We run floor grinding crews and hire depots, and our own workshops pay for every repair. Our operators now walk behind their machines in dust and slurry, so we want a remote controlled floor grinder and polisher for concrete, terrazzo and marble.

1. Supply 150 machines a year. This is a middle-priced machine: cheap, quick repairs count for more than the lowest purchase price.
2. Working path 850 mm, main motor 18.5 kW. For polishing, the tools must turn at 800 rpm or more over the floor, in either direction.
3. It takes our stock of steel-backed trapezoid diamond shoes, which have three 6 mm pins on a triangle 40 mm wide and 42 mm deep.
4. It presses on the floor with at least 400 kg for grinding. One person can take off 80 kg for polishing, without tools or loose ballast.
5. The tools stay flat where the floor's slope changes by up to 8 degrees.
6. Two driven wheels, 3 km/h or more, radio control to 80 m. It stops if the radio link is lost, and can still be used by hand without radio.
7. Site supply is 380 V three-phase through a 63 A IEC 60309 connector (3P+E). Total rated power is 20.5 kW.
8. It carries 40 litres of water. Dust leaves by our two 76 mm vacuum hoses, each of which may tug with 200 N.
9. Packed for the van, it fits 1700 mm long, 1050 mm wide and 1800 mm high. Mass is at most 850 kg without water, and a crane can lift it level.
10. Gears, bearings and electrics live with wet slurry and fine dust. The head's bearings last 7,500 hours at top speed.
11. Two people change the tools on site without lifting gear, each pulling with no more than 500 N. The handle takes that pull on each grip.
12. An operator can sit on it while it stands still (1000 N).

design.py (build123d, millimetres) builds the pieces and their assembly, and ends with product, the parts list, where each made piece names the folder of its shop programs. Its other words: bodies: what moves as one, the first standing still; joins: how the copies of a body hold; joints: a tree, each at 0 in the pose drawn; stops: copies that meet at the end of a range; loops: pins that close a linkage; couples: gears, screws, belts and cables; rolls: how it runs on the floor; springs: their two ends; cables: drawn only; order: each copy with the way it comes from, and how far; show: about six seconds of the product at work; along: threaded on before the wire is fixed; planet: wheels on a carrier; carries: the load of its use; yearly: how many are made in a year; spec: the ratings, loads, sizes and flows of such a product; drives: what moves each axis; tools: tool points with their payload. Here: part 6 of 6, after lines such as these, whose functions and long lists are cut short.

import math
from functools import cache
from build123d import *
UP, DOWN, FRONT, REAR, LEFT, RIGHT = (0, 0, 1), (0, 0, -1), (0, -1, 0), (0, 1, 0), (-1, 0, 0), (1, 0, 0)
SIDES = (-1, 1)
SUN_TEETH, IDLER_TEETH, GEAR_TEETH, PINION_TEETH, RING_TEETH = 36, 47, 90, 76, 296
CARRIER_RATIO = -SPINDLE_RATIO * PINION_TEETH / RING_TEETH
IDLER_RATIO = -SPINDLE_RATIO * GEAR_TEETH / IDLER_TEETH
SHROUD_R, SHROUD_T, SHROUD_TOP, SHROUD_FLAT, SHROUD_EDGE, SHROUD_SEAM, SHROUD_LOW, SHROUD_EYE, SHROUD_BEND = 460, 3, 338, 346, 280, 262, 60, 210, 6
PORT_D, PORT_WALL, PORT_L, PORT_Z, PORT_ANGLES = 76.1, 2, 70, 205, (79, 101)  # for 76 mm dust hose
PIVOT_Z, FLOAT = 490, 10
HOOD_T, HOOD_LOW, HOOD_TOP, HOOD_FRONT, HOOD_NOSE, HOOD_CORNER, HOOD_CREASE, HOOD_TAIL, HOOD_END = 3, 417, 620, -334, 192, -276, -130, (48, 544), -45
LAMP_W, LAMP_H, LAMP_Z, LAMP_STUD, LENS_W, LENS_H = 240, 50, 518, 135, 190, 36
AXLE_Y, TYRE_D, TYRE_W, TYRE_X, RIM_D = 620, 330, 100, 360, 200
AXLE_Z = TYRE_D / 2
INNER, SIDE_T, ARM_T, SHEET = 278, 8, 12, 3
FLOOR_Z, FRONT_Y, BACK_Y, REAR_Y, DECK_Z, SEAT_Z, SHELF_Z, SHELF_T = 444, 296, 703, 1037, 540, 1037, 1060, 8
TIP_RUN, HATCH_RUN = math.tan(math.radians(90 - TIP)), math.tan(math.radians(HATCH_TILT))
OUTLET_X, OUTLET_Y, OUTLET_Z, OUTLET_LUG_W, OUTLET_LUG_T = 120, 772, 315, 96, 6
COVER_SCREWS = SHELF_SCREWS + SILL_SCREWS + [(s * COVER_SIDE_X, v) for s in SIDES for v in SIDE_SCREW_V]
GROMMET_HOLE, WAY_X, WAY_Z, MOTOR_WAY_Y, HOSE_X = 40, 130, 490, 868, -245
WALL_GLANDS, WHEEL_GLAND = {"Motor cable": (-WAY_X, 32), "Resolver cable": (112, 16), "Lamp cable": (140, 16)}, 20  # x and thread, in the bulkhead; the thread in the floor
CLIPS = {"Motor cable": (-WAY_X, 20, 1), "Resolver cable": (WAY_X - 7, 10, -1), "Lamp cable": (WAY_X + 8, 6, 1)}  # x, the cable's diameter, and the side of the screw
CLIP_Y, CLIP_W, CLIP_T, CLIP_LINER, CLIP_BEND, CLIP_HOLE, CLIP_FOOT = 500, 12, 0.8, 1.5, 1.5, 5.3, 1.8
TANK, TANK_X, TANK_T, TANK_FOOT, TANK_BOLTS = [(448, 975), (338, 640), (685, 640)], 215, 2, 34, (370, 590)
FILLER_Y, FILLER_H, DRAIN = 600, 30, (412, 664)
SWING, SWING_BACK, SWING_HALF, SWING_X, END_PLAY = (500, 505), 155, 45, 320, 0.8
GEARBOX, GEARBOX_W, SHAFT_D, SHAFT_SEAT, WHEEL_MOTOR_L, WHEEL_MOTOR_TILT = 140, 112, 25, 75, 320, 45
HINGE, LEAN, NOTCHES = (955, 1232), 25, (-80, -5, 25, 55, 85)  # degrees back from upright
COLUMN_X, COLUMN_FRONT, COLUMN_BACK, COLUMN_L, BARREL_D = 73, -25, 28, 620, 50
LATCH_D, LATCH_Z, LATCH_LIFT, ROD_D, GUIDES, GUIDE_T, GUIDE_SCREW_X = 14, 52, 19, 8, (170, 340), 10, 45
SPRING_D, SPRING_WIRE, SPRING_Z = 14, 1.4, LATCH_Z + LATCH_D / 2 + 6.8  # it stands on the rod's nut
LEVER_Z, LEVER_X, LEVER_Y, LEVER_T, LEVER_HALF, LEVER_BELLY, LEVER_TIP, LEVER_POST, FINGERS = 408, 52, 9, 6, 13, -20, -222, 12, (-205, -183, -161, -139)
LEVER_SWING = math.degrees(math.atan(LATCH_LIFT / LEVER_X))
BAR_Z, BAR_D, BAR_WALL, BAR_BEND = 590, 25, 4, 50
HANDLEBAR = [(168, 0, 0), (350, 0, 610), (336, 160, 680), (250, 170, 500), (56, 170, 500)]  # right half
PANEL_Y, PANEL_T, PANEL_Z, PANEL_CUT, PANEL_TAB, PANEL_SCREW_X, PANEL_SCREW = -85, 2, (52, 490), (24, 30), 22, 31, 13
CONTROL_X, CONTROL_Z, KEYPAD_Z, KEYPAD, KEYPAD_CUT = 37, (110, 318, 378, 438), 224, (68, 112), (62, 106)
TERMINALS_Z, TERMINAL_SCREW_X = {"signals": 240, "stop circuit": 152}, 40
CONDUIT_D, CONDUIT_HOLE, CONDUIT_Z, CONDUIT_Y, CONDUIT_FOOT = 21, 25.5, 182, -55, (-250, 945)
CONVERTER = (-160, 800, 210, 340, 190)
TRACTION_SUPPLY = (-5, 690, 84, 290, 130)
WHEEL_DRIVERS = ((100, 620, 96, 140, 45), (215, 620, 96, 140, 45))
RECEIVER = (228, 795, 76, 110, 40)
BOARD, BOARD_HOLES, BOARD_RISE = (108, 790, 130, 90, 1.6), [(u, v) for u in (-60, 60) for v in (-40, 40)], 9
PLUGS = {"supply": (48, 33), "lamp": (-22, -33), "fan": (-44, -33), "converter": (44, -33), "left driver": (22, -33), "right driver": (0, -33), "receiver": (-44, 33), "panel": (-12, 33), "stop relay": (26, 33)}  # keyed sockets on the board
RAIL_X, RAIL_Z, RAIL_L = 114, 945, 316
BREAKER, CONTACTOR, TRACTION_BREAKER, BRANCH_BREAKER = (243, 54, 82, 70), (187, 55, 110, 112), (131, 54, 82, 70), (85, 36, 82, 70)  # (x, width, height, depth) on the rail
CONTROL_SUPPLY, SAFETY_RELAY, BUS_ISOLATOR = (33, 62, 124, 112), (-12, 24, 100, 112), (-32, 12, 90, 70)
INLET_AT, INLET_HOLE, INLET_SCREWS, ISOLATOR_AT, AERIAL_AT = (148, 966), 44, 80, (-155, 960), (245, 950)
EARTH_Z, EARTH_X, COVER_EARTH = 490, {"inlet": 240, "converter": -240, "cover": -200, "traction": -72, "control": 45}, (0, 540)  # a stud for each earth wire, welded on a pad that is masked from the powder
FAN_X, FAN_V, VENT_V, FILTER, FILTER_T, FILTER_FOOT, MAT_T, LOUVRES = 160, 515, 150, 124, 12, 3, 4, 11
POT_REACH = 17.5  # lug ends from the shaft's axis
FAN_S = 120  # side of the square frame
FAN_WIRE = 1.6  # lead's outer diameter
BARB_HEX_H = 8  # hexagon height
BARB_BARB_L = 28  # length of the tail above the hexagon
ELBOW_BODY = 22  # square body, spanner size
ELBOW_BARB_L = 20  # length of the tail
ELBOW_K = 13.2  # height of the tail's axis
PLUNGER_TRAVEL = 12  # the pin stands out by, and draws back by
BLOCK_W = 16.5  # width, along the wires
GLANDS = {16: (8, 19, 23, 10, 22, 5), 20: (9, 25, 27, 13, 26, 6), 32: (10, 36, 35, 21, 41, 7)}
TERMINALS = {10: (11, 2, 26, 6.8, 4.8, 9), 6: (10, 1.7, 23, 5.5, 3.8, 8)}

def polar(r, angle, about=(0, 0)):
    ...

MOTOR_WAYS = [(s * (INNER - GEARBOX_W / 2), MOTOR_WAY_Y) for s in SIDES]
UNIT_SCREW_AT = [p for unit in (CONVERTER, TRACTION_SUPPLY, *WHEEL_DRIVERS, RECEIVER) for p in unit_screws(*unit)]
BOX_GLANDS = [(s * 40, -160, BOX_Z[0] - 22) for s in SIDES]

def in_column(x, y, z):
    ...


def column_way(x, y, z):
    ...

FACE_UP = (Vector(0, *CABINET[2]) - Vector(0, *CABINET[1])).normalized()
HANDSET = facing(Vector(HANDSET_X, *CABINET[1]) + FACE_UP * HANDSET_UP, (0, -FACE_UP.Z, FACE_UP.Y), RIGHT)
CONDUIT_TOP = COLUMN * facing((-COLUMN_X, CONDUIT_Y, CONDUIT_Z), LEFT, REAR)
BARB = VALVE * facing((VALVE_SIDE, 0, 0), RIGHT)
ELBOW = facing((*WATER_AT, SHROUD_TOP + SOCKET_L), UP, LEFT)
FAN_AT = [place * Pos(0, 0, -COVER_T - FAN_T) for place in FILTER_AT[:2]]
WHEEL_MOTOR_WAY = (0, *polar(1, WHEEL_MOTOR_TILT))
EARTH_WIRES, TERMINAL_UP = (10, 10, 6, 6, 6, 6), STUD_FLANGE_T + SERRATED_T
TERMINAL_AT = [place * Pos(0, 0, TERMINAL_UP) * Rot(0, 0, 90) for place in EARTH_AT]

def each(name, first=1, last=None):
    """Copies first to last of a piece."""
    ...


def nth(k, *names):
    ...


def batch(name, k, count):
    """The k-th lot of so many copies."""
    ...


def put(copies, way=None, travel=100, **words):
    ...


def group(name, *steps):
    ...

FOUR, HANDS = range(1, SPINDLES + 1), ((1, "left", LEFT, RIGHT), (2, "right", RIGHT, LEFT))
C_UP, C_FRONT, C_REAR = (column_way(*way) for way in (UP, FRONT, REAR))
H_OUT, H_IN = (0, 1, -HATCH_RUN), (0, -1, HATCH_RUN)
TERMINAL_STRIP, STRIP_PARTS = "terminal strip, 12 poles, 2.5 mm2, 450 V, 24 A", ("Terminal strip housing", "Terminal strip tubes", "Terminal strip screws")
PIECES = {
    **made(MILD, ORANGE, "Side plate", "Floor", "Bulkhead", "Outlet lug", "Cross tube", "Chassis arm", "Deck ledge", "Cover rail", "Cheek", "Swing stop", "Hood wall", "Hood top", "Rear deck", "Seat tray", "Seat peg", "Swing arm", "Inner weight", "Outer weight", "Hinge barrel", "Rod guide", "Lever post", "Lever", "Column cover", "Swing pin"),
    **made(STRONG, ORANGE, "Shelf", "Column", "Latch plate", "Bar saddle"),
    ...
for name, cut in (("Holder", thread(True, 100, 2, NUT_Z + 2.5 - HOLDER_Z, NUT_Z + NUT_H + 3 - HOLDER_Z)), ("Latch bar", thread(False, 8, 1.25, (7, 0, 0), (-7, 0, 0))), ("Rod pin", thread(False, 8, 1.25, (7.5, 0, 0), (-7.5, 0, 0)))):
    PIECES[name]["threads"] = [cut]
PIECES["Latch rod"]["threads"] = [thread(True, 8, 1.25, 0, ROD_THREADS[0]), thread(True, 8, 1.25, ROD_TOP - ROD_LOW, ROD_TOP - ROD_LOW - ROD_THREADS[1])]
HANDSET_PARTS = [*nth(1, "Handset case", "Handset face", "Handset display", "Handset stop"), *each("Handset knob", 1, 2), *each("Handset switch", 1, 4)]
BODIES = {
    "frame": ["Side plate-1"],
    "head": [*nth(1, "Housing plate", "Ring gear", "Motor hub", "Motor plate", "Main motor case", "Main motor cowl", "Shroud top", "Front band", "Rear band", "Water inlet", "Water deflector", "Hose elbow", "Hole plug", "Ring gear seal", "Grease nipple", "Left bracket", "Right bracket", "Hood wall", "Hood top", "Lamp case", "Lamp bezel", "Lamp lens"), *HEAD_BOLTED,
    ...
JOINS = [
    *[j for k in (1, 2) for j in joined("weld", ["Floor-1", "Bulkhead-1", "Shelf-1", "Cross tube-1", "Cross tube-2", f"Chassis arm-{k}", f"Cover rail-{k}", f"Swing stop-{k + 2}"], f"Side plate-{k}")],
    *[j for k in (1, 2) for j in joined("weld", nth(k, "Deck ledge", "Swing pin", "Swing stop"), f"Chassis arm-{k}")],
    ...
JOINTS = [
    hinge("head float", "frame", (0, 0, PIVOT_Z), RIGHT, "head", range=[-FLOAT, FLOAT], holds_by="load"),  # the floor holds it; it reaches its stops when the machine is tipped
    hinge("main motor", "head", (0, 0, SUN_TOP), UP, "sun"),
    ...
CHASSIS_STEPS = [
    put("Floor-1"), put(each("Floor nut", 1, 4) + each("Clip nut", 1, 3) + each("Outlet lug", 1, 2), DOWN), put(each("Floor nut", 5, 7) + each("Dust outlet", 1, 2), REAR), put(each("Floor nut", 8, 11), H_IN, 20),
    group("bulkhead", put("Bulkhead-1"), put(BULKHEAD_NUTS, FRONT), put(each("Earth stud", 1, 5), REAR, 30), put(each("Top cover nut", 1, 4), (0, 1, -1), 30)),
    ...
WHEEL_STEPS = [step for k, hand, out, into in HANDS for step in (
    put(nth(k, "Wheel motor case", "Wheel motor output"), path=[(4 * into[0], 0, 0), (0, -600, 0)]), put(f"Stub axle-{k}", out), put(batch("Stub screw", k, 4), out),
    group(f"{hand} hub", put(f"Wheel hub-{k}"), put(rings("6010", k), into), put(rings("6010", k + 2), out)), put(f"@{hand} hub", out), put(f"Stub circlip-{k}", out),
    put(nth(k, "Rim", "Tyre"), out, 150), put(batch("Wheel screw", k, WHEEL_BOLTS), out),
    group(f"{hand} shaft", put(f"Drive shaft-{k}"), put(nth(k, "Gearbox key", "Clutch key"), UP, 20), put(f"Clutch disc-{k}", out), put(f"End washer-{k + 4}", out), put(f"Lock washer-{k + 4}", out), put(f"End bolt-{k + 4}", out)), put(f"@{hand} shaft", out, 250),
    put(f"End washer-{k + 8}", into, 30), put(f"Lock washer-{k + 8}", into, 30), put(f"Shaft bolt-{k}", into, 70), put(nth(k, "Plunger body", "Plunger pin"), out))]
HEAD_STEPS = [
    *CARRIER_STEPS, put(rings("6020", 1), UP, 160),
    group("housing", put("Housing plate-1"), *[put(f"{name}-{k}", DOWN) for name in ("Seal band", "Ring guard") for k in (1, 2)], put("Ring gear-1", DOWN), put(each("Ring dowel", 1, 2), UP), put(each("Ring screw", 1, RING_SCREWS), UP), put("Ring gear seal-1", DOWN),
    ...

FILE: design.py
CABINET_STEPS = [
    group("tank", put("Tank shell-1"), put("Tank top-1", UP), put("Filler neck-1", UP), put("Left tank end-1", LEFT), put("Right tank end-1", RIGHT), put("Tank outlet-1", LEFT), put("Tank cap-1", UP)),
    put("@tank", UP, 800), put(each("Tank screw", 1, 4), UP), put(nth(1, "Water valve body", "Water valve handle"), LEFT), put("Hose barb-1", DOWN, 30), put("Seat bar-1", UP), put(each("Seat bar screw", 1, 2), LEFT), put(each("Seat bar screw", 3, 4), RIGHT),
    put("Cabinet front-1", path=[(0, -3, 0), (0, 0, 700)]), put(each("Cabinet screw", 1, 3), FRONT), put(each("Cabinet screw", 4, 6), UP), put("Top cover-1", (0, -1, 1)), put(each("Top cover screw", 1, 4), (0, -1, 1)),
    put(nth(1, "Radio receiver", "Mounting rail", "Controller board") + each("Wheel driver", 1, 2), path=[(0, 50, 0), (-20, 0, -20), (0, 350, 0)]), put("Converter-1", path=[(0, 20, 0), (10, 0, -20), (0, 380, 0)]), put("Traction supply-1", REAR, 400),
    put(each("Unit screw", 1, len(UNIT_SCREW_AT)) + each("Rail screw", 1, 2) + each("Board screw", 1, 4) + each("Earth washer", 1, 5), REAR, 380), put(each("Earth terminal", 1, 2) + each("Small earth terminal", 1, 3), REAR, 380), put(each("Earth nut", 1, 5), REAR, 380),
    put("Main breaker-1", path=[(0, 150, 0), (-20, 0, -40), (0, 250, 0)]), put(nth(1, "Contactor", "Traction breaker", "Branch breaker", "Control supply", "Safety relay", "Bus isolator"), path=[(0, 150, 0), (0, 0, -40), (0, 250, 0)]),
    put(nth(1, "Mains inlet case", "Mains inlet collar"), UP), put(each("Inlet screw", 1, 4), UP), put(["Isolator handle-1", "Aerial-1", "Conduit fitting-2"], UP), put("Isolator switch-1", path=[(0, 0, -90), (0, 150, 0)]),
    group("rear cover", put("Rear cover-1"), put(["Earth stud-6", "Cover gasket-1"], H_IN), put("Earth washer-6", H_IN), put("Small earth terminal-4", H_IN), put("Earth nut-6", H_IN), *[put(nth(k, "Fan filter", "Filter mat"), H_OUT) for k in FOUR],
          *[put(nth(k, "Cabinet fan frame", "Cabinet fan rotor", "Cabinet fan leads"), H_IN) for k in (1, 2)], put(each("Fan screw", 1, 16), H_OUT), put(each("Fan nut", 9, 16), H_IN),
          *[put(batch("Fan nut", k, 2) + batch("Fan nut", k + 2, 2), path=[tuple(8 * v for v in H_IN), (30 * into[0], 0, 0)]) for k, _, _, into in HANDS]),
    put("@rear cover", H_OUT), put(each("Rear cover screw", 1, len(COVER_SCREWS)), H_OUT),
]
HANDLE_STEPS = [
    put("Column-1"), put(each("Latch plate", 1, 2), C_REAR), put(["Hinge barrel-1", "Lever post-1", *each("Rod guide", 1, 2), *each("Bar saddle", 1, 2), *each("Panel nut", 1, 4)], C_REAR),
    put("Latch bar-1", RIGHT, 200), put("Latch nut-1", C_REAR), put("Latch spring-1", C_REAR), put("Latch rod-1", C_UP, 600), put("Rod pin-1", C_UP, 40), put("Lever-1", C_REAR), put("Lever washer-1", C_REAR), put("Lever screw-1", C_REAR),
    put("Hook spacer-1", RIGHT), put("Lanyard hook-1", RIGHT), put("Hook screw-1", RIGHT), put("Hook nut-1", path=[(-15, 0, 0), column_way(0, 100, 0)]),
    put("Column cover-1", C_REAR), put(each("Column screw", 1, 4), C_REAR), group("handlebar", put("Handlebar-1"), put(each("Bar lug", 1, 2), C_REAR)), put("@handlebar", C_REAR), put(each("Bar lug screw", 1, 4), C_REAR), put("Cross spacer-1", C_UP), put("Cross screw-1", C_FRONT), put("Cross nut-1", C_REAR), put(each("Foam grip", 1, 2), along="Handlebar-1"),
    group("panel", put("Panel-1"), put(each("Panel end", 1, 2), C_REAR),
          *[put([f"Button barrel-{k}", f"{name} button-1"], C_FRONT) for k, name in enumerate(("Start", "Halt", "Reset"), 1)], put(nth(1, "Emergency stop body", "Emergency stop head"), C_FRONT), put(nth(1, "Selector head", "Selector handle"), C_FRONT),
          put([*each("Button nut", 1, 3), "Emergency stop nut-1", "Selector nut-1"], C_REAR), put([*each("Button contacts", 1, 3), "Emergency stop contacts-1", "Selector contacts-1"], C_REAR),
          put(nth(1, "Mode switch case", "Mode switch terminals", "Mode switch bush", "Mode switch lever"), C_REAR), put("Mode switch nut-1", C_FRONT), *[put(nth(k, "Speed potentiometer body", "Speed potentiometer shaft"), C_REAR) for k in (1, 2)],
          put(each("Speed potentiometer nut", 1, 2), C_FRONT), put(each("Speed knob", 1, 2), C_FRONT), put(nth(1, "Keypad case", "Keypad keys"), C_FRONT), put("Conduit fitting-1", LEFT), put("Conduit nut-1", RIGHT, 12)),
    *[put(nth(k, *STRIP_PARTS), C_FRONT) for k in (1, 2)], put(each("Terminal screw", 1, 4), C_FRONT), put("@panel", C_FRONT), put(each("Panel screw", 1, 4), C_FRONT),
]
ORDER = [
    *CHASSIS_STEPS, *WHEEL_STEPS, *CABINET_STEPS, put("Rear deck-1", UP), put(each("Deck screw", 1, 6), UP),
    group("head", *HEAD_STEPS), put("@head", FRONT, 900),
    *[step for k, _, out, into in HANDS for step in (put(nth(k, "Pivot pin", "Stop washer"), out), put(f"Sleeve-{24 + k}", out), put(nth(k, "Pivot bolt", "Stop bolt"), out), put(f"Pivot washer-{k}", into, 40), put(nth(k, "Pivot nut", "Stop nut"), into, 40))],
    group("hood", put("Hood wall-1"), put("Hood top-1", UP), put(each("Lamp stud", 1, 2), FRONT), put(nth(1, "Lamp case", "Lamp bezel", "Lamp lens"), REAR), put(each("Lamp nut", 1, 2), REAR)), put("@hood", UP, 600),
    *[put(batch(name, k, 2), out) for k, _, out, _ in HANDS for name in ("Hood washer", "Hood lock washer", "Hood bolt")],
    *[step for k, hand, out, into in HANDS for step in (
        group(f"{hand} weight", put(f"Outer weight-{k}"), put(f"Weight grip-{k}", out), put(batch("Grip screw", k, 2), into), put(f"Middle weight-{k}", into), put(f"Inner weight-{k}", into), put(f"Swing arm-{k}", into), put(batch("Weight washer", k, 3) + [f"Bush-{k + 2}"], into), put(batch("Weight bolt", k, 3), into)),
        put(f"@{hand} weight", out), put(f"End washer-{k + 6}", out), put(f"Lock washer-{k + 6}", out), put(f"End bolt-{k + 6}", out), put(nth(k + 2, "Plunger body", "Plunger pin"), out))],
    group("handle", *HANDLE_STEPS), put("@handle", C_UP, 150), put("Hinge pin-1", LEFT, 200), *[put(f"{name}-{k}", out) for k, _, out, _ in HANDS for name in ("Hinge washer", "Hinge screw")],
    group("seat", put("Seat tray-1"), put(each("Seat peg", 1, 2), DOWN), put("Seat board-1", UP), put(each("Seat screw", 1, 4), DOWN), put("Seat foam-1", UP), put("Seat cover-1", UP)), put("@seat", UP),
    group("handset", put(HANDSET_PARTS), put(each("Handset magnet", 1, 2), (0, FACE_UP.Z, -FACE_UP.Y))), put("@handset", (0, -FACE_UP.Z, FACE_UP.Y), 60),
]


def cable(d, finish, *points, on="frame"):
    """Points are (x, y, z, direction), led by a body's name where that isn't the usual one."""
    points = [p if isinstance(p[0], str) else (on, *p) for p in points]
    return {"d": d, "finish": finish, "through": [[body, [x, y, z], tuple(Vector(way).normalized())] for body, x, y, z, way in points]}


def cores(d, colours, *points, step=8):
    """Single cores side by side."""
    shifts = [step * (k - (len(colours) - 1) / 2) for k in range(len(colours))]
    return [cable(d, f"{colour} plastic", *[(x + s, y + s, z, way) for x, y, z, way in points]) for colour, s in zip(colours, shifts)]


def plug(name, out=1):
    """A lead that leaves a socket of the board, or ends in it."""
    return (BOARD[0] - PLUGS[name][0], BACK_Y + BOARD_RISE + BOARD[4] + 6, BOARD[1] + PLUGS[name][1], (0, out, 0))


def under(unit, u, y, way=DOWN):
    """A terminal in a unit's lower face, u from its middle."""
    x, z, height = (unit[0], unit[1], unit[3]) if len(unit) == 5 else (unit[0], RAIL_Z, unit[2])
    return (x + u, y, z - height / 2, way)


def over(unit, u, y, way=UP):
    x, z, height = (unit[0], unit[1], unit[3]) if len(unit) == 5 else (unit[0], RAIL_Z, unit[2])
    return (x + u, y, z + height / 2, way)


def to_head(clip):
    """Through its gland, its clip and a grommet, and past the motor on the line of the head's pivot."""
    (x, d, _), (wall_x, size) = CLIPS[clip], WALL_GLANDS[clip]
    gland_ends = [(wall_x, y, WAY_Z, FRONT) for y in (BACK_Y + 12, BACK_Y - SHEET - GLANDS[size][2])]
    return [*gland_ends, (x, CLIP_Y, FLOOR_Z + d / 2 + CLIP_LINER + CLIP_T, FRONT), (x, FRONT_Y - 12, WAY_Z, FRONT), ("head", 1.45 * x, 90, WAY_Z - 12, FRONT), ("head", 1.45 * x, -85, WAY_Z, FRONT)]


def to_wheel(s):
    x, (length, _, high, *_) = MOTOR_WAYS[s > 0][0], GLANDS[WHEEL_GLAND]
    return [(x, MOTOR_WAY_Y, FLOOR_Z + high, DOWN), (x, MOTOR_WAY_Y, FLOOR_Z - length, DOWN), (x, *polar(WHEEL_MOTOR_L, WHEEL_MOTOR_TILT, (AXLE_Y, AXLE_Z)), -Vector(WHEEL_MOTOR_WAY))]


def to_fan(s):
    return (*(FAN_AT[s > 0] * Pos(0, -FAN_S / 2 - 12, FAN_WIRE / 2)).position, (0, HATCH_RUN, 1))


def earth(stud, way=DOWN):
    """The mouth of that earth stud's ring terminal."""
    k = [*EARTH_X, "on the cover"].index(stud)
    width, _, length, outside, *_ = TERMINALS[EARTH_WIRES[k]]
    return (*(TERMINAL_AT[k] * Pos(length - width / 2, 0, outside / 2)).position, way)


def in_panel(*points):
    """Points of a cable, given in the column's frame."""
    return [("column", *in_column(x, y, z), column_way(*way)) for x, y, z, way in points]


def pole(strip, x, side, d):
    """Where a lead of that diameter leaves a terminal strip's upper or lower side."""
    return (x, COLUMN_FRONT - d / 2 - 1, TERMINALS_Z[strip] + side * BLOCK_W / 2, (0, 0, side))


def signal_lead(x, side, *points):
    return cable(4.5, GREY, *in_panel(pole("signals", x, side, 4.5), *points))


def stop_lead(x, *points):
    """It turns up below its strip, and passes in front of both."""
    return cable(4.5, YELLOW, *in_panel(pole("stop circuit", x, -1, 4.5), (x, -42, 126, FRONT), (x, -57, 145, UP), (x, -57, 270, UP), *points))


def conduit_way(out, back=0):
    """From the panel's fitting to the shelf's, that far toward the outside of the bend and toward the rear."""
    x, y = CONDUIT_FOOT
    return [("column", *(CONDUIT_TOP * Pos(0, 0, 22)).position + Vector(0, back, out), LEFT), (x - out, y + back + 8, 1235, DOWN), (x - out, y + back, SHELF_Z + 22, DOWN)]


def through_conduit(d, finish, start, out, back, *points):
    """From the panel, through the conduit and on into the cabinet."""
    inside = ("column", *(CONDUIT_TOP * Pos(0, 0, -10)).position + Vector(0, back, out), LEFT)
    return cable(d, finish, *in_panel(start), inside, *conduit_way(out, back), (CONDUIT_FOOT[0] - out, CONDUIT_FOOT[1] + back, SHELF_Z - 10, DOWN), *points)


def on_handset(x, y, z, way):
    return (*(HANDSET * Pos(x, y, z)).position, tuple((HANDSET * Pos(way)).position - HANDSET.position))


PHASES, POLES, RUBBER, GREY, YELLOW, EARTH = ("brown", "black", "grey"), ("red", "blue"), "black rubber", "grey plastic", "yellow plastic", "green yellow plastic"
INLET_LOW, ISOLATOR_LOW = SHELF_Z - 22, SHELF_Z - SHELF_T - 64

# Supply rails
#   380 V three-phase, 41 A: 63 A inlet, isolator, 50 A breaker with leakage trip, then the contactor, in 10 mm2.
#   Earth: inlet to a stud welded on the chassis; from others to the converter (and on to the motor), both supplies and the rear cover.
#   48 V, 83 A: traction supply, behind the contactor and the 10 A traction breaker (7 A in 1.5 mm2); 6 mm2 to each driver's 40 A fuse.
#   24 V, 10 A: control supply, behind the 10 A branch breaker; 1.5 mm2 to the board's 12 A plug and its 4 A fuse.
#   Both 10 A breakers are fed by short links of 6 mm2.
# Main motor, 38 A and 57 A peak: converter, by 4 x 10 mm2 screened through the left gland; the fourth core earths the head.
#   Its resolver, thermistor and fan: converter, by the 10 mm cable through a small gland.
# Wheel motors, 20 A and 40 A peak, with their encoders and 48 V spring brakes: a driver each, by one hybrid cable each.
# Lamp, 1.5 A, and both cabinet fans, 0.8 A: transistors on the controller board.
# Converter, drivers and receiver: RS-485, with the board as its one master. The converter lies behind an isolator, which has its 24 V from the board.
# Keypad: the converter's keypad port, by its own cable in the conduit.
# Buttons, selector (the head's direction), mode switch and potentiometers (head speed, top travel speed): the board's inputs, by ten poles of the upper strip.
# Stop circuit, by ten poles of the lower strip and the yellow cable: the stop button's two NC contacts and the receiver's two stop relays (handset stop,
#   loss of radio) lie in series on the safety relay. It drops the contactor and the converter's safe torque off; the brakes then fall in, until the reset
#   button is pressed.
# The wheels drive from the handset only. In manual mode two poles of the mode switch bridge the receiver's relays, the board holds both drivers off,
#   and the machine is pushed and steered by its handle, with the clutch pins drawn.
CABLES = [
    *cores(6.5, PHASES, (*INLET_AT, INLET_LOW, DOWN), (100, 960, 975, LEFT), (-110, 945, 955, LEFT), (ISOLATOR_AT[0] + 12, 942, ISOLATOR_LOW, UP)),
    *cores(6.5, PHASES, (ISOLATOR_AT[0] - 12, 975, ISOLATOR_LOW, DOWN), (-115, 975, 925, RIGHT), (170, 935, 940, RIGHT), (238, 860, 1000, FRONT), (BREAKER[0], 778, 1015, FRONT), over(BREAKER, 0, 748, DOWN)),
    *cores(6.5, PHASES, under(BREAKER, 0, 758), (215, 768, 862, LEFT), under(CONTACTOR, 0, 778, UP)),
    *cores(6.5, PHASES, over(CONTACTOR, 10, 800), (195, 824, 1022, REAR), (188, 865, 975, DOWN), (70, 870, 780, (-1, 0, -2)), (-15, 865, 630, DOWN), (-58, 860, 585, LEFT), under(CONVERTER, 60, 855, UP)),
    *cores(5, PHASES, over(CONTACTOR, -16, 760), (152, 755, 1019, LEFT), over(TRACTION_BREAKER, 0, 750, DOWN), step=6),
    cable(8.5, GREY, under(TRACTION_BREAKER, 0, 755), (105, 795, 872, (-1, 1, 0)), (35, 814, 868, LEFT), over(TRACTION_SUPPLY, 0, 814, DOWN)),
    *cores(5, PHASES[:2], under(BREAKER, 14, 730), (225, 730, 880, LEFT), (120, 732, 880, LEFT), under(BRANCH_BREAKER, 8, 732, UP), step=6),
    cable(6, GREY, under(BRANCH_BREAKER, 0, 762), (68, 775, 860, LEFT), under(CONTROL_SUPPLY, 18, 786, UP)),
    cable(6.5, EARTH, (INLET_AT[0] + 12, INLET_AT[1] - 12, INLET_LOW, DOWN), (205, 970, 900, DOWN), (255, 800, 600, (0, -1, -1)), (255, 728, 538, FRONT), earth("inlet")),
    cable(6.5, EARTH, under(CONVERTER, -80, 740), earth("converter")),
    cable(5, EARTH, (TRACTION_SUPPLY[0] - TRACTION_SUPPLY[2] / 2, 745, 605, LEFT), (EARTH_X["traction"] - 3, 735, 572, DOWN), earth("traction")),
    cable(5, EARTH, under(CONTROL_SUPPLY, 12, 800), (EARTH_X["control"], 790, 700, DOWN), earth("control")),
    cable(5, EARTH, earth("cover", UP), (-195, 745, 550, REAR), (-120, 850, 540, (2, 1, 0)), (12, 875, 620, UP), (12, 915, 680, REAR), (0, 942, 610, DOWN), earth("on the cover", (0, -HATCH_RUN, -1))),
    *[core for unit, y, low in zip(WHEEL_DRIVERS, (728, 770), (512, 492)) for core in cores(5, POLES, under(TRACTION_SUPPLY, 10, y), (unit[0] / 2 - 12, (y + 728) / 2, low, RIGHT), under(unit, -28, 728, UP), step=6)],
    cable(13, RUBBER, under(WHEEL_DRIVERS[1], 12, 735), (225, 775, 510, REAR), (222, 829, 510, REAR), *to_wheel(1)),
    cable(13, RUBBER, under(WHEEL_DRIVERS[0], 5, 738), (103, 790, 510, REAR), (35, 855, 510, LEFT), (-183, MOTOR_WAY_Y, 510, LEFT), *to_wheel(-1)),
    cable(20, "#e8671e plastic", under(CONVERTER, 30, 820), *to_head("Motor cable"), ("head", -115, BOX_GLANDS[0][1], WAY_Z + 5, RIGHT), ("head", *BOX_GLANDS[0], UP)),
    cable(10, GREY, under(CONVERTER, 85, 790), (-20, 800, 475, RIGHT), (60, 785, 470, RIGHT), *to_head("Resolver cable"), ("head", 110, BOX_GLANDS[1][1], WAY_Z + 5, LEFT), ("head", *BOX_GLANDS[1], UP)),
    cable(6, RUBBER, plug("lamp"), (140, 770, 715, DOWN), (150, 775, 540, DOWN), *to_head("Lamp cable"), ("head", 150, -215, LAMP_Z - 10, (-2, -1, 0)), ("head", 80, HOOD_FRONT + HOOD_T + 50, LAMP_Z, FRONT)),
    cable(4, RUBBER, plug("fan"), (165, 790, 715, DOWN), (165, 830, 510, DOWN), (FAN_X, 868, 464, REAR), to_fan(1)),
    cable(4, RUBBER, plug("fan"), (158, 790, 715, DOWN), (140, 835, 510, DOWN), (80, 884, 464, LEFT), (-135, 886, 464, LEFT), to_fan(-1)),
    *cores(3, POLES, under(CONTROL_SUPPLY, 4, 752), plug("supply", -1), step=5),
    cable(5, GREY, plug("converter"), (48, 745, 785, UP), (46, 738, 835, UP), (8, 738, 858, LEFT), under(BUS_ISOLATOR, 0, 738, UP)),
    cable(5, GREY, over(BUS_ISOLATOR, 0, 750), (-54, 750, 1014, LEFT), over(CONVERTER, 80, 750, DOWN)),
    cable(5, GREY, plug("left driver"), (90, 745, 732, DOWN), over(WHEEL_DRIVERS[0], -8, 735, DOWN)),
    cable(5, GREY, plug("right driver"), (135, 750, 735, (2, 0, -1)), over(WHEEL_DRIVERS[1], -25, 735, DOWN)),
    cable(5, GREY, plug("receiver"), (170, 742, 823, RIGHT), (RECEIVER[0] - RECEIVER[2] / 2, 735, 823, RIGHT)),
    cable(4, GREY, plug("stop relay"), (62, 766, 848, LEFT), (15, 770, 862, LEFT), under(SAFETY_RELAY, 4, 770, UP)),
    cable(5, YELLOW, over(RECEIVER, -25, 712), (180, 712, 866, LEFT), (15, 718, 866, LEFT), under(SAFETY_RELAY, 0, 720, UP)),
    cable(4, YELLOW, over(SAFETY_RELAY, 0, 725), (12, 725, 1019, RIGHT), (155, 725, 1019, RIGHT), over(CONTACTOR, -14, 725, DOWN)),
    cable(4, YELLOW, under(SAFETY_RELAY, -4, 795), (-36, 795, 873, LEFT), (CONVERTER[0] + CONVERTER[2] / 2, 795, 873, LEFT)),
    cable(4, RUBBER, (*AERIAL_AT, SHELF_Z - SHELF_T - 6, DOWN), (262, 850, 900, (0, -2, -1)), (264, 755, 872, FRONT), over(RECEIVER, 30, 730, DOWN)),
    cable(CONDUIT_D, "black plastic", *conduit_way(0)),  # the conduit
    through_conduit(8, GREY, pole("signals", -28, -1, 8), 4, 0, (-205, 910, 900, RIGHT), (50, 900, 840, RIGHT), (120, 830, 823, FRONT), plug("panel", -1)),
    through_conduit(7, YELLOW, pole("stop circuit", -28, 1, 7), -3.5, 3, (-215, 905, 1005, RIGHT), (-60, 870, 1015, RIGHT), (SAFETY_RELAY[0], 822, 1018, FRONT), over(SAFETY_RELAY, 0, 798, DOWN)),
    through_conduit(5, GREY, (-24, PANEL_Y + 20, 184, REAR), -2.5, -4.5, (-245, 905, 1005, FRONT), over(CONVERTER, -80, 865, DOWN)),
    *[signal_lead(x, -1, (s * 3, -46, 165, DOWN), (s * 3, -48, 130, DOWN), (s * 22, -48, CONTROL_Z[0], (s, 0, 0))) for x, s in zip((-4, 12), SIDES)],
    signal_lead(28, 1, (14, -38, CONTROL_Z[1] - 30, UP), (22, -38, CONTROL_Z[1] - 10, RIGHT)),
    *[signal_lead(s * 12, 1, (s * 4, -50, 315, UP), (s * CONTROL_X, PANEL_Y + 6, CONTROL_Z[2] - POT_REACH, (s, 0, 1))) for s in SIDES],
    *[signal_lead(s * 4, 1, (s * 3, -34, 330, UP), (s * 3, -40, 400, UP), (x, y, z, (s, 0, 0))) for s, x, y, z in ((-1, -22, -47, CONTROL_Z[3]), (1, CONTROL_X - 14, -57, CONTROL_Z[3] - 9.5))],
    stop_lead(-16, (-27, -50, CONTROL_Z[1], LEFT)), stop_lead(10, (22, -50, CONTROL_Z[1], RIGHT)),
    stop_lead(-10, (-9, -57, 330, UP), (0, -52, 410, UP), (CONTROL_X - 14, -57, CONTROL_Z[3], RIGHT)),
    cable(3, "light grey fabric", on_handset(20, -118, 15, (0, -1, 0)), on_handset(14, -220, 5, (-0.2, -1, 0)), on_handset(18, -296, 10, RIGHT), on_handset(38, -220, 5, (-0.1, 1, 0)), on_handset(23, -150, 12, (-0.1, 1, 0))),  # the handset's lanyard, a cord
    # The dust hoses are polyurethane stretch hose on a wire helix, 76 bore, cut 480 long as pulled out, with 30 on each spigot.
    # Between the spigots each opens to 420 and shuts to 140, and so follows the head's float; it is drawn half shut, as it lies on a level floor
    *[cable(82, "dark grey plastic", ("head", *polar(SHROUD_R - 6 + PORT_L, a), PORT_Z, (*polar(1, a), 0)), (s * OUTLET_X, OUTLET_Y, OUTLET_Z, REAR)) for a, s in zip(PORT_ANGLES, SIDES[::-1])],
    cable(18, "clear", (*(BARB * Pos(0, 0, BARB_HEX_H + BARB_BARB_L)).position, DOWN), (HOSE_X, FRONT_Y + 5, WAY_Z, FRONT), (HOSE_X, FRONT_Y - 12, WAY_Z, FRONT), ("head", -150, 130, 400, (1, -3, -1)), ("head", -140, -60, 372, FRONT),
          ("head", *(ELBOW * Pos(ELBOW_BODY / 2 + ELBOW_BARB_L, 0, ELBOW_K)).position, RIGHT)),
]

product = {
    "name": "Remote controlled floor grinder and polisher, 850 mm",
    "yearly": 150,
    "pieces": PIECES,
    "bodies": BODIES,
    "joins": JOINS,
    "joints": JOINTS,
    "stops": [
        *[{"joint": "head float", "at": s * FLOAT, "between": ["Sleeve-25", "Chassis arm-1"]} for s in SIDES],
        *[{"joint": f"{hand} weight", "at": at, "between": [f"Swing arm-{k}", f"Swing stop-{k + n}"]} for k, hand, *_ in HANDS for at, n in ((0, 0), (SWING_BACK, 2))],
        *[{"joint": "handle", "at": LEAN - angle, "between": ["Latch bar-1", "Cheek-1"]} for angle in (NOTCHES[0], NOTCHES[-1])],
        *[{"joint": "latch", "at": at, "between": ["Latch bar-1", "Column-1"]} for at in (0, LATCH_LIFT)],
        {"joint": "lever", "at": LEVER_SWING, "between": ["Lever-1", "Column-1"]},
    ],
    "loops": [{"between": ["lever", "latch"], "type": "slot", "at": in_column(0, LEVER_Y + LEVER_T / 2, LEVER_Z), "axis": C_REAR, "along": RIGHT}],
    "couples": [
        {"follows": "carrier", "drive": "main motor", "ratio": CARRIER_RATIO, "between": ["Idler-1", "Sun shaft-1"], "planet": True},  # it is the four pinions, rolling in the fixed ring, that turn the carrier
        *[{"follows": f"idler {k}", "drive": "main motor", "ratio": IDLER_RATIO, "between": [f"Idler-{k}", "Sun shaft-1"], "planet": True} for k in FOUR],
        *[{"follows": f"spindle {k}", "drive": f"idler {k}", "ratio": -IDLER_TEETH / GEAR_TEETH, "between": [f"Spindle gear-{k}", f"Idler-{k}"]} for k in FOUR],
    ],
    "springs": [{"copy": "Latch spring-1", "from": ["latch", in_column(0, 0, SPRING_Z)], "to": ["column", in_column(0, 0, GUIDES[0])]}],
    "drives": [
        {"joint": "main motor", "by": ["Main motor case-1", "Main motor rotor-1"], "rated": 118, "peak": 177, "speed": 2800 * 6, "brake": False},  # above 1500 rpm the torque falls, at 18.5 kW
        *[{"joint": f"{hand} wheel", "by": nth(k, "Wheel motor case", "Wheel motor output"), "rated": 95, "peak": 190, "speed": 60 * 6, "brake": True} for k, hand, *_ in HANDS],
    ],
    "tools": [{"on": "Tank shell-1", "at": (0, 540, 800), "payload_kg": 40}],
    "rolls": {"along": FRONT, "wheels": [[f"{hand} wheel", f"Tyre-{k}"] for k, hand, *_ in HANDS]},
    "cables": CABLES,
    "order": ORDER,
    "show": [
        {"light": True, "seconds": 0.5},
        {"move": {"main motor": 3150, "roll": 600}, "seconds": 3, "steady": True},
        {"move": {"left lock pin": PLUNGER_TRAVEL, "right lock pin": PLUNGER_TRAVEL, "lever": LEVER_SWING}, "seconds": 0.4},
        {"move": {"left weight": SWING_BACK, "right weight": SWING_BACK, "handle": LEAN - NOTCHES[-1]}, "seconds": 1.4},
        {"move": {"left lock pin": 0, "right lock pin": 0, "lever": 0}, "seconds": 0.3},
        {"move": {"main motor": 6300, "roll": 0}, "seconds": 2, "steady": True},
    ],
    "carries": [{"on": ["Seat cover-1"], "newtons": 1000}, {"on": ["Tank shell-1"], "newtons": 400}],
    "spec": {"grams": 750000, "volts": 380, "watts": 20500,
             "loads": [{"on": "Handlebar-1", "newtons": 500, "way": C_REAR, "at": in_column(s * HANDLEBAR[3][0], HANDLEBAR[3][1], BAR_Z + HANDLEBAR[3][2])} for s in SIDES],  # two men tip it back
             # From the barb the water runs on through the hose, the elbow and the deflector to the floor
             "flows": [{"of": "water", "bar": 0.05, "in": (0, FILLER_Y, TANK[0][1] - 10), "out": tuple((BARB * Pos(0, 0, BARB_HEX_H + BARB_BARB_L - 3)).position), "open": {"water valve": 0}, "shut": {"water valve": 90}, "bore": 8}]},
}
